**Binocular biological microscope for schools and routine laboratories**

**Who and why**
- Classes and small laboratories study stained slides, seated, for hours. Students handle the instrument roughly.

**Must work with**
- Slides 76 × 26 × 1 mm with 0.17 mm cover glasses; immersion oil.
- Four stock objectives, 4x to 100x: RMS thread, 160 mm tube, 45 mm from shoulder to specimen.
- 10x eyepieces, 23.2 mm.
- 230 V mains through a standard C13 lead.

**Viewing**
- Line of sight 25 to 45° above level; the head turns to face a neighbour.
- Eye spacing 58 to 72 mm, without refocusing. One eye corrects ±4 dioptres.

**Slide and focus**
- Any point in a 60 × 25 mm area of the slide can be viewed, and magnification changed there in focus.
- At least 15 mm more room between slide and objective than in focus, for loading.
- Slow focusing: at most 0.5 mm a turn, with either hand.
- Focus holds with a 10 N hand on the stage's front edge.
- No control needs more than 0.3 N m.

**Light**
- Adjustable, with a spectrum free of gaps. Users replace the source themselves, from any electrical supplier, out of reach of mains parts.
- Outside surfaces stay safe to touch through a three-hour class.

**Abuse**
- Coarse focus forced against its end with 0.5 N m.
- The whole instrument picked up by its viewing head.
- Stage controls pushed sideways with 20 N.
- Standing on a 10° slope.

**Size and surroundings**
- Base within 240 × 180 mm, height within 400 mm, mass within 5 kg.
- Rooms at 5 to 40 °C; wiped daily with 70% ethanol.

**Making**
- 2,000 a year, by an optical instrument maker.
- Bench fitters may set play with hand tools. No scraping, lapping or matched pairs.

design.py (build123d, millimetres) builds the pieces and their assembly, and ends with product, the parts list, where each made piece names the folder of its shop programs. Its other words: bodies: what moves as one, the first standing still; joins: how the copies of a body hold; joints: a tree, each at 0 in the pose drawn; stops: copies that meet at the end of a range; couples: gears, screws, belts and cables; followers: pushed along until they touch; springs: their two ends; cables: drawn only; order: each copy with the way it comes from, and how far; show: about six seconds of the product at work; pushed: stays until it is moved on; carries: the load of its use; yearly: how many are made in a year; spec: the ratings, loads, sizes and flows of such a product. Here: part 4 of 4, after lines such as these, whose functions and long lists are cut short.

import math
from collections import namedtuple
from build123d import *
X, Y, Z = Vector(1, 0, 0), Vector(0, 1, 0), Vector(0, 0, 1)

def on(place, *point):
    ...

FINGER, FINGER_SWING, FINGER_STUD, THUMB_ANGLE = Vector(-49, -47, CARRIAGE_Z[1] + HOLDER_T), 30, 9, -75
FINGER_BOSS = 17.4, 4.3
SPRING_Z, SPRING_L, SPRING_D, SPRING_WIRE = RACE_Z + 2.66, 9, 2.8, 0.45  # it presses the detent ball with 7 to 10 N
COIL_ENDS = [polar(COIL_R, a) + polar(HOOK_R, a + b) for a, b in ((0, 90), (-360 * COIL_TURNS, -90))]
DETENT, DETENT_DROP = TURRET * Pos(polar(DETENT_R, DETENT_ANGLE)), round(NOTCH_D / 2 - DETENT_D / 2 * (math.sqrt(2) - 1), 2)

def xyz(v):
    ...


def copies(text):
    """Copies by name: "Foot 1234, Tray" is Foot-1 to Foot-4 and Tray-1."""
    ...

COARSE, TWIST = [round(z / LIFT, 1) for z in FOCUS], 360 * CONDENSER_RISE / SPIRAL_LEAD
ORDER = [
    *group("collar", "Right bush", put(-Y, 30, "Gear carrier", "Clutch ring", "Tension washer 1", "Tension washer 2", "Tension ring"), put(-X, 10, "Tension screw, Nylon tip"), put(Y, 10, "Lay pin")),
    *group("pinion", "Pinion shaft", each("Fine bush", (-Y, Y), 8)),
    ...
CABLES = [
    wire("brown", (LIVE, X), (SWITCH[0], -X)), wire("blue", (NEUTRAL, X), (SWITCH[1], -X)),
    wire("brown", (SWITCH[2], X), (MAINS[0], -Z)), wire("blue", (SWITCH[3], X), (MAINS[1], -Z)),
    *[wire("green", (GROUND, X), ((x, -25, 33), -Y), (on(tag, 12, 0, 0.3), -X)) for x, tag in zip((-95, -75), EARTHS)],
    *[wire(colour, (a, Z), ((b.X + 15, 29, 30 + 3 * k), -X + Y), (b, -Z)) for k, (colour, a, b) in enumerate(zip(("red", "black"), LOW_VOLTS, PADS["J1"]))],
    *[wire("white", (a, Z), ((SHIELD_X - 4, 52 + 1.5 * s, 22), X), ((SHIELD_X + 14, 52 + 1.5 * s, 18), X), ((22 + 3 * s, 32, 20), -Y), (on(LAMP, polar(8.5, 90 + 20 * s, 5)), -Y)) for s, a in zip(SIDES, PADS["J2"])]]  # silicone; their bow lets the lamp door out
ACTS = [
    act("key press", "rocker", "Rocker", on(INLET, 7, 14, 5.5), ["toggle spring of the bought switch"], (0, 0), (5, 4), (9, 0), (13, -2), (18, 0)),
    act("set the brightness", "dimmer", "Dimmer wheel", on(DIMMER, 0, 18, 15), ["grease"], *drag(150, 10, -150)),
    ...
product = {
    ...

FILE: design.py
    "followers": [{"joint": "focus", "between": copies("Focus rack, Pinion shaft"), "pushed": True},  # a rack geared to the pinion, which coarse and fine both turn
                  {"joint": "detent", "between": copies("Detent ball, Turret"), "toward": -1}],
    "springs": [{"copy": "Finger spring-1", "from": ["carriage", xyz(FINGER + COIL_ENDS[0] - Z)], "to": ["finger", xyz(FINGER + COIL_ENDS[1] + Z * FINGER_BOSS[1])]},
                {"copy": "Detent spring-1", "from": ["detent", xyz(on(DETENT, 0, 0, SPRING_Z))], "to": ["frame", xyz(on(DETENT, 0, 0, SPRING_Z + SPRING_L))]}],
    "cables": CABLES,
    "order": ORDER,
    "show": [{"move": {"rocker": 18}, "seconds": 0.3}, {"light": True, "move": {"dimmer": 120, "finger": FINGER_SWING}, "seconds": 0.7},
             {"move": {"finger": 0, "turret": 45, "condenser clamp": 180}, "seconds": 1},
             {"move": {"coarse": 230, "condenser": TWIST, "left barrel": 15, "right barrel": 15}, "seconds": 1.5},
             {"move": {"fine": 720, "condenser clamp": 0, "iris": 50}, "seconds": 1}, {"move": {"stage knob": 120, "carriage knob": 200}, "seconds": 1.5}],
    "carries": [{"on": ["Stage plate-1"], "newtons": 3}],
    "spec": {"volts": 230, "watts": 20, "grams": 4000, "meets": ["ethanol"], "range_c": [5, 40], "acts": ACTS,
             "mates": [["Objective 4x-1", "RMS objective"], ["Objective 100x-1", "RMS objective"], ["Turret-1", "RMS nosepiece"]],
             "work": [{"drive": "coarse", "by": "finger", "out": "focus", "travel": 20, "newtons": 3},
                      {"drive": "stage knob", "by": "finger", "out": "stage", "travel": 30, "newtons": 1},
                      {"drive": "carriage knob", "by": "finger", "out": "carriage", "travel": 75, "newtons": 1}]}}
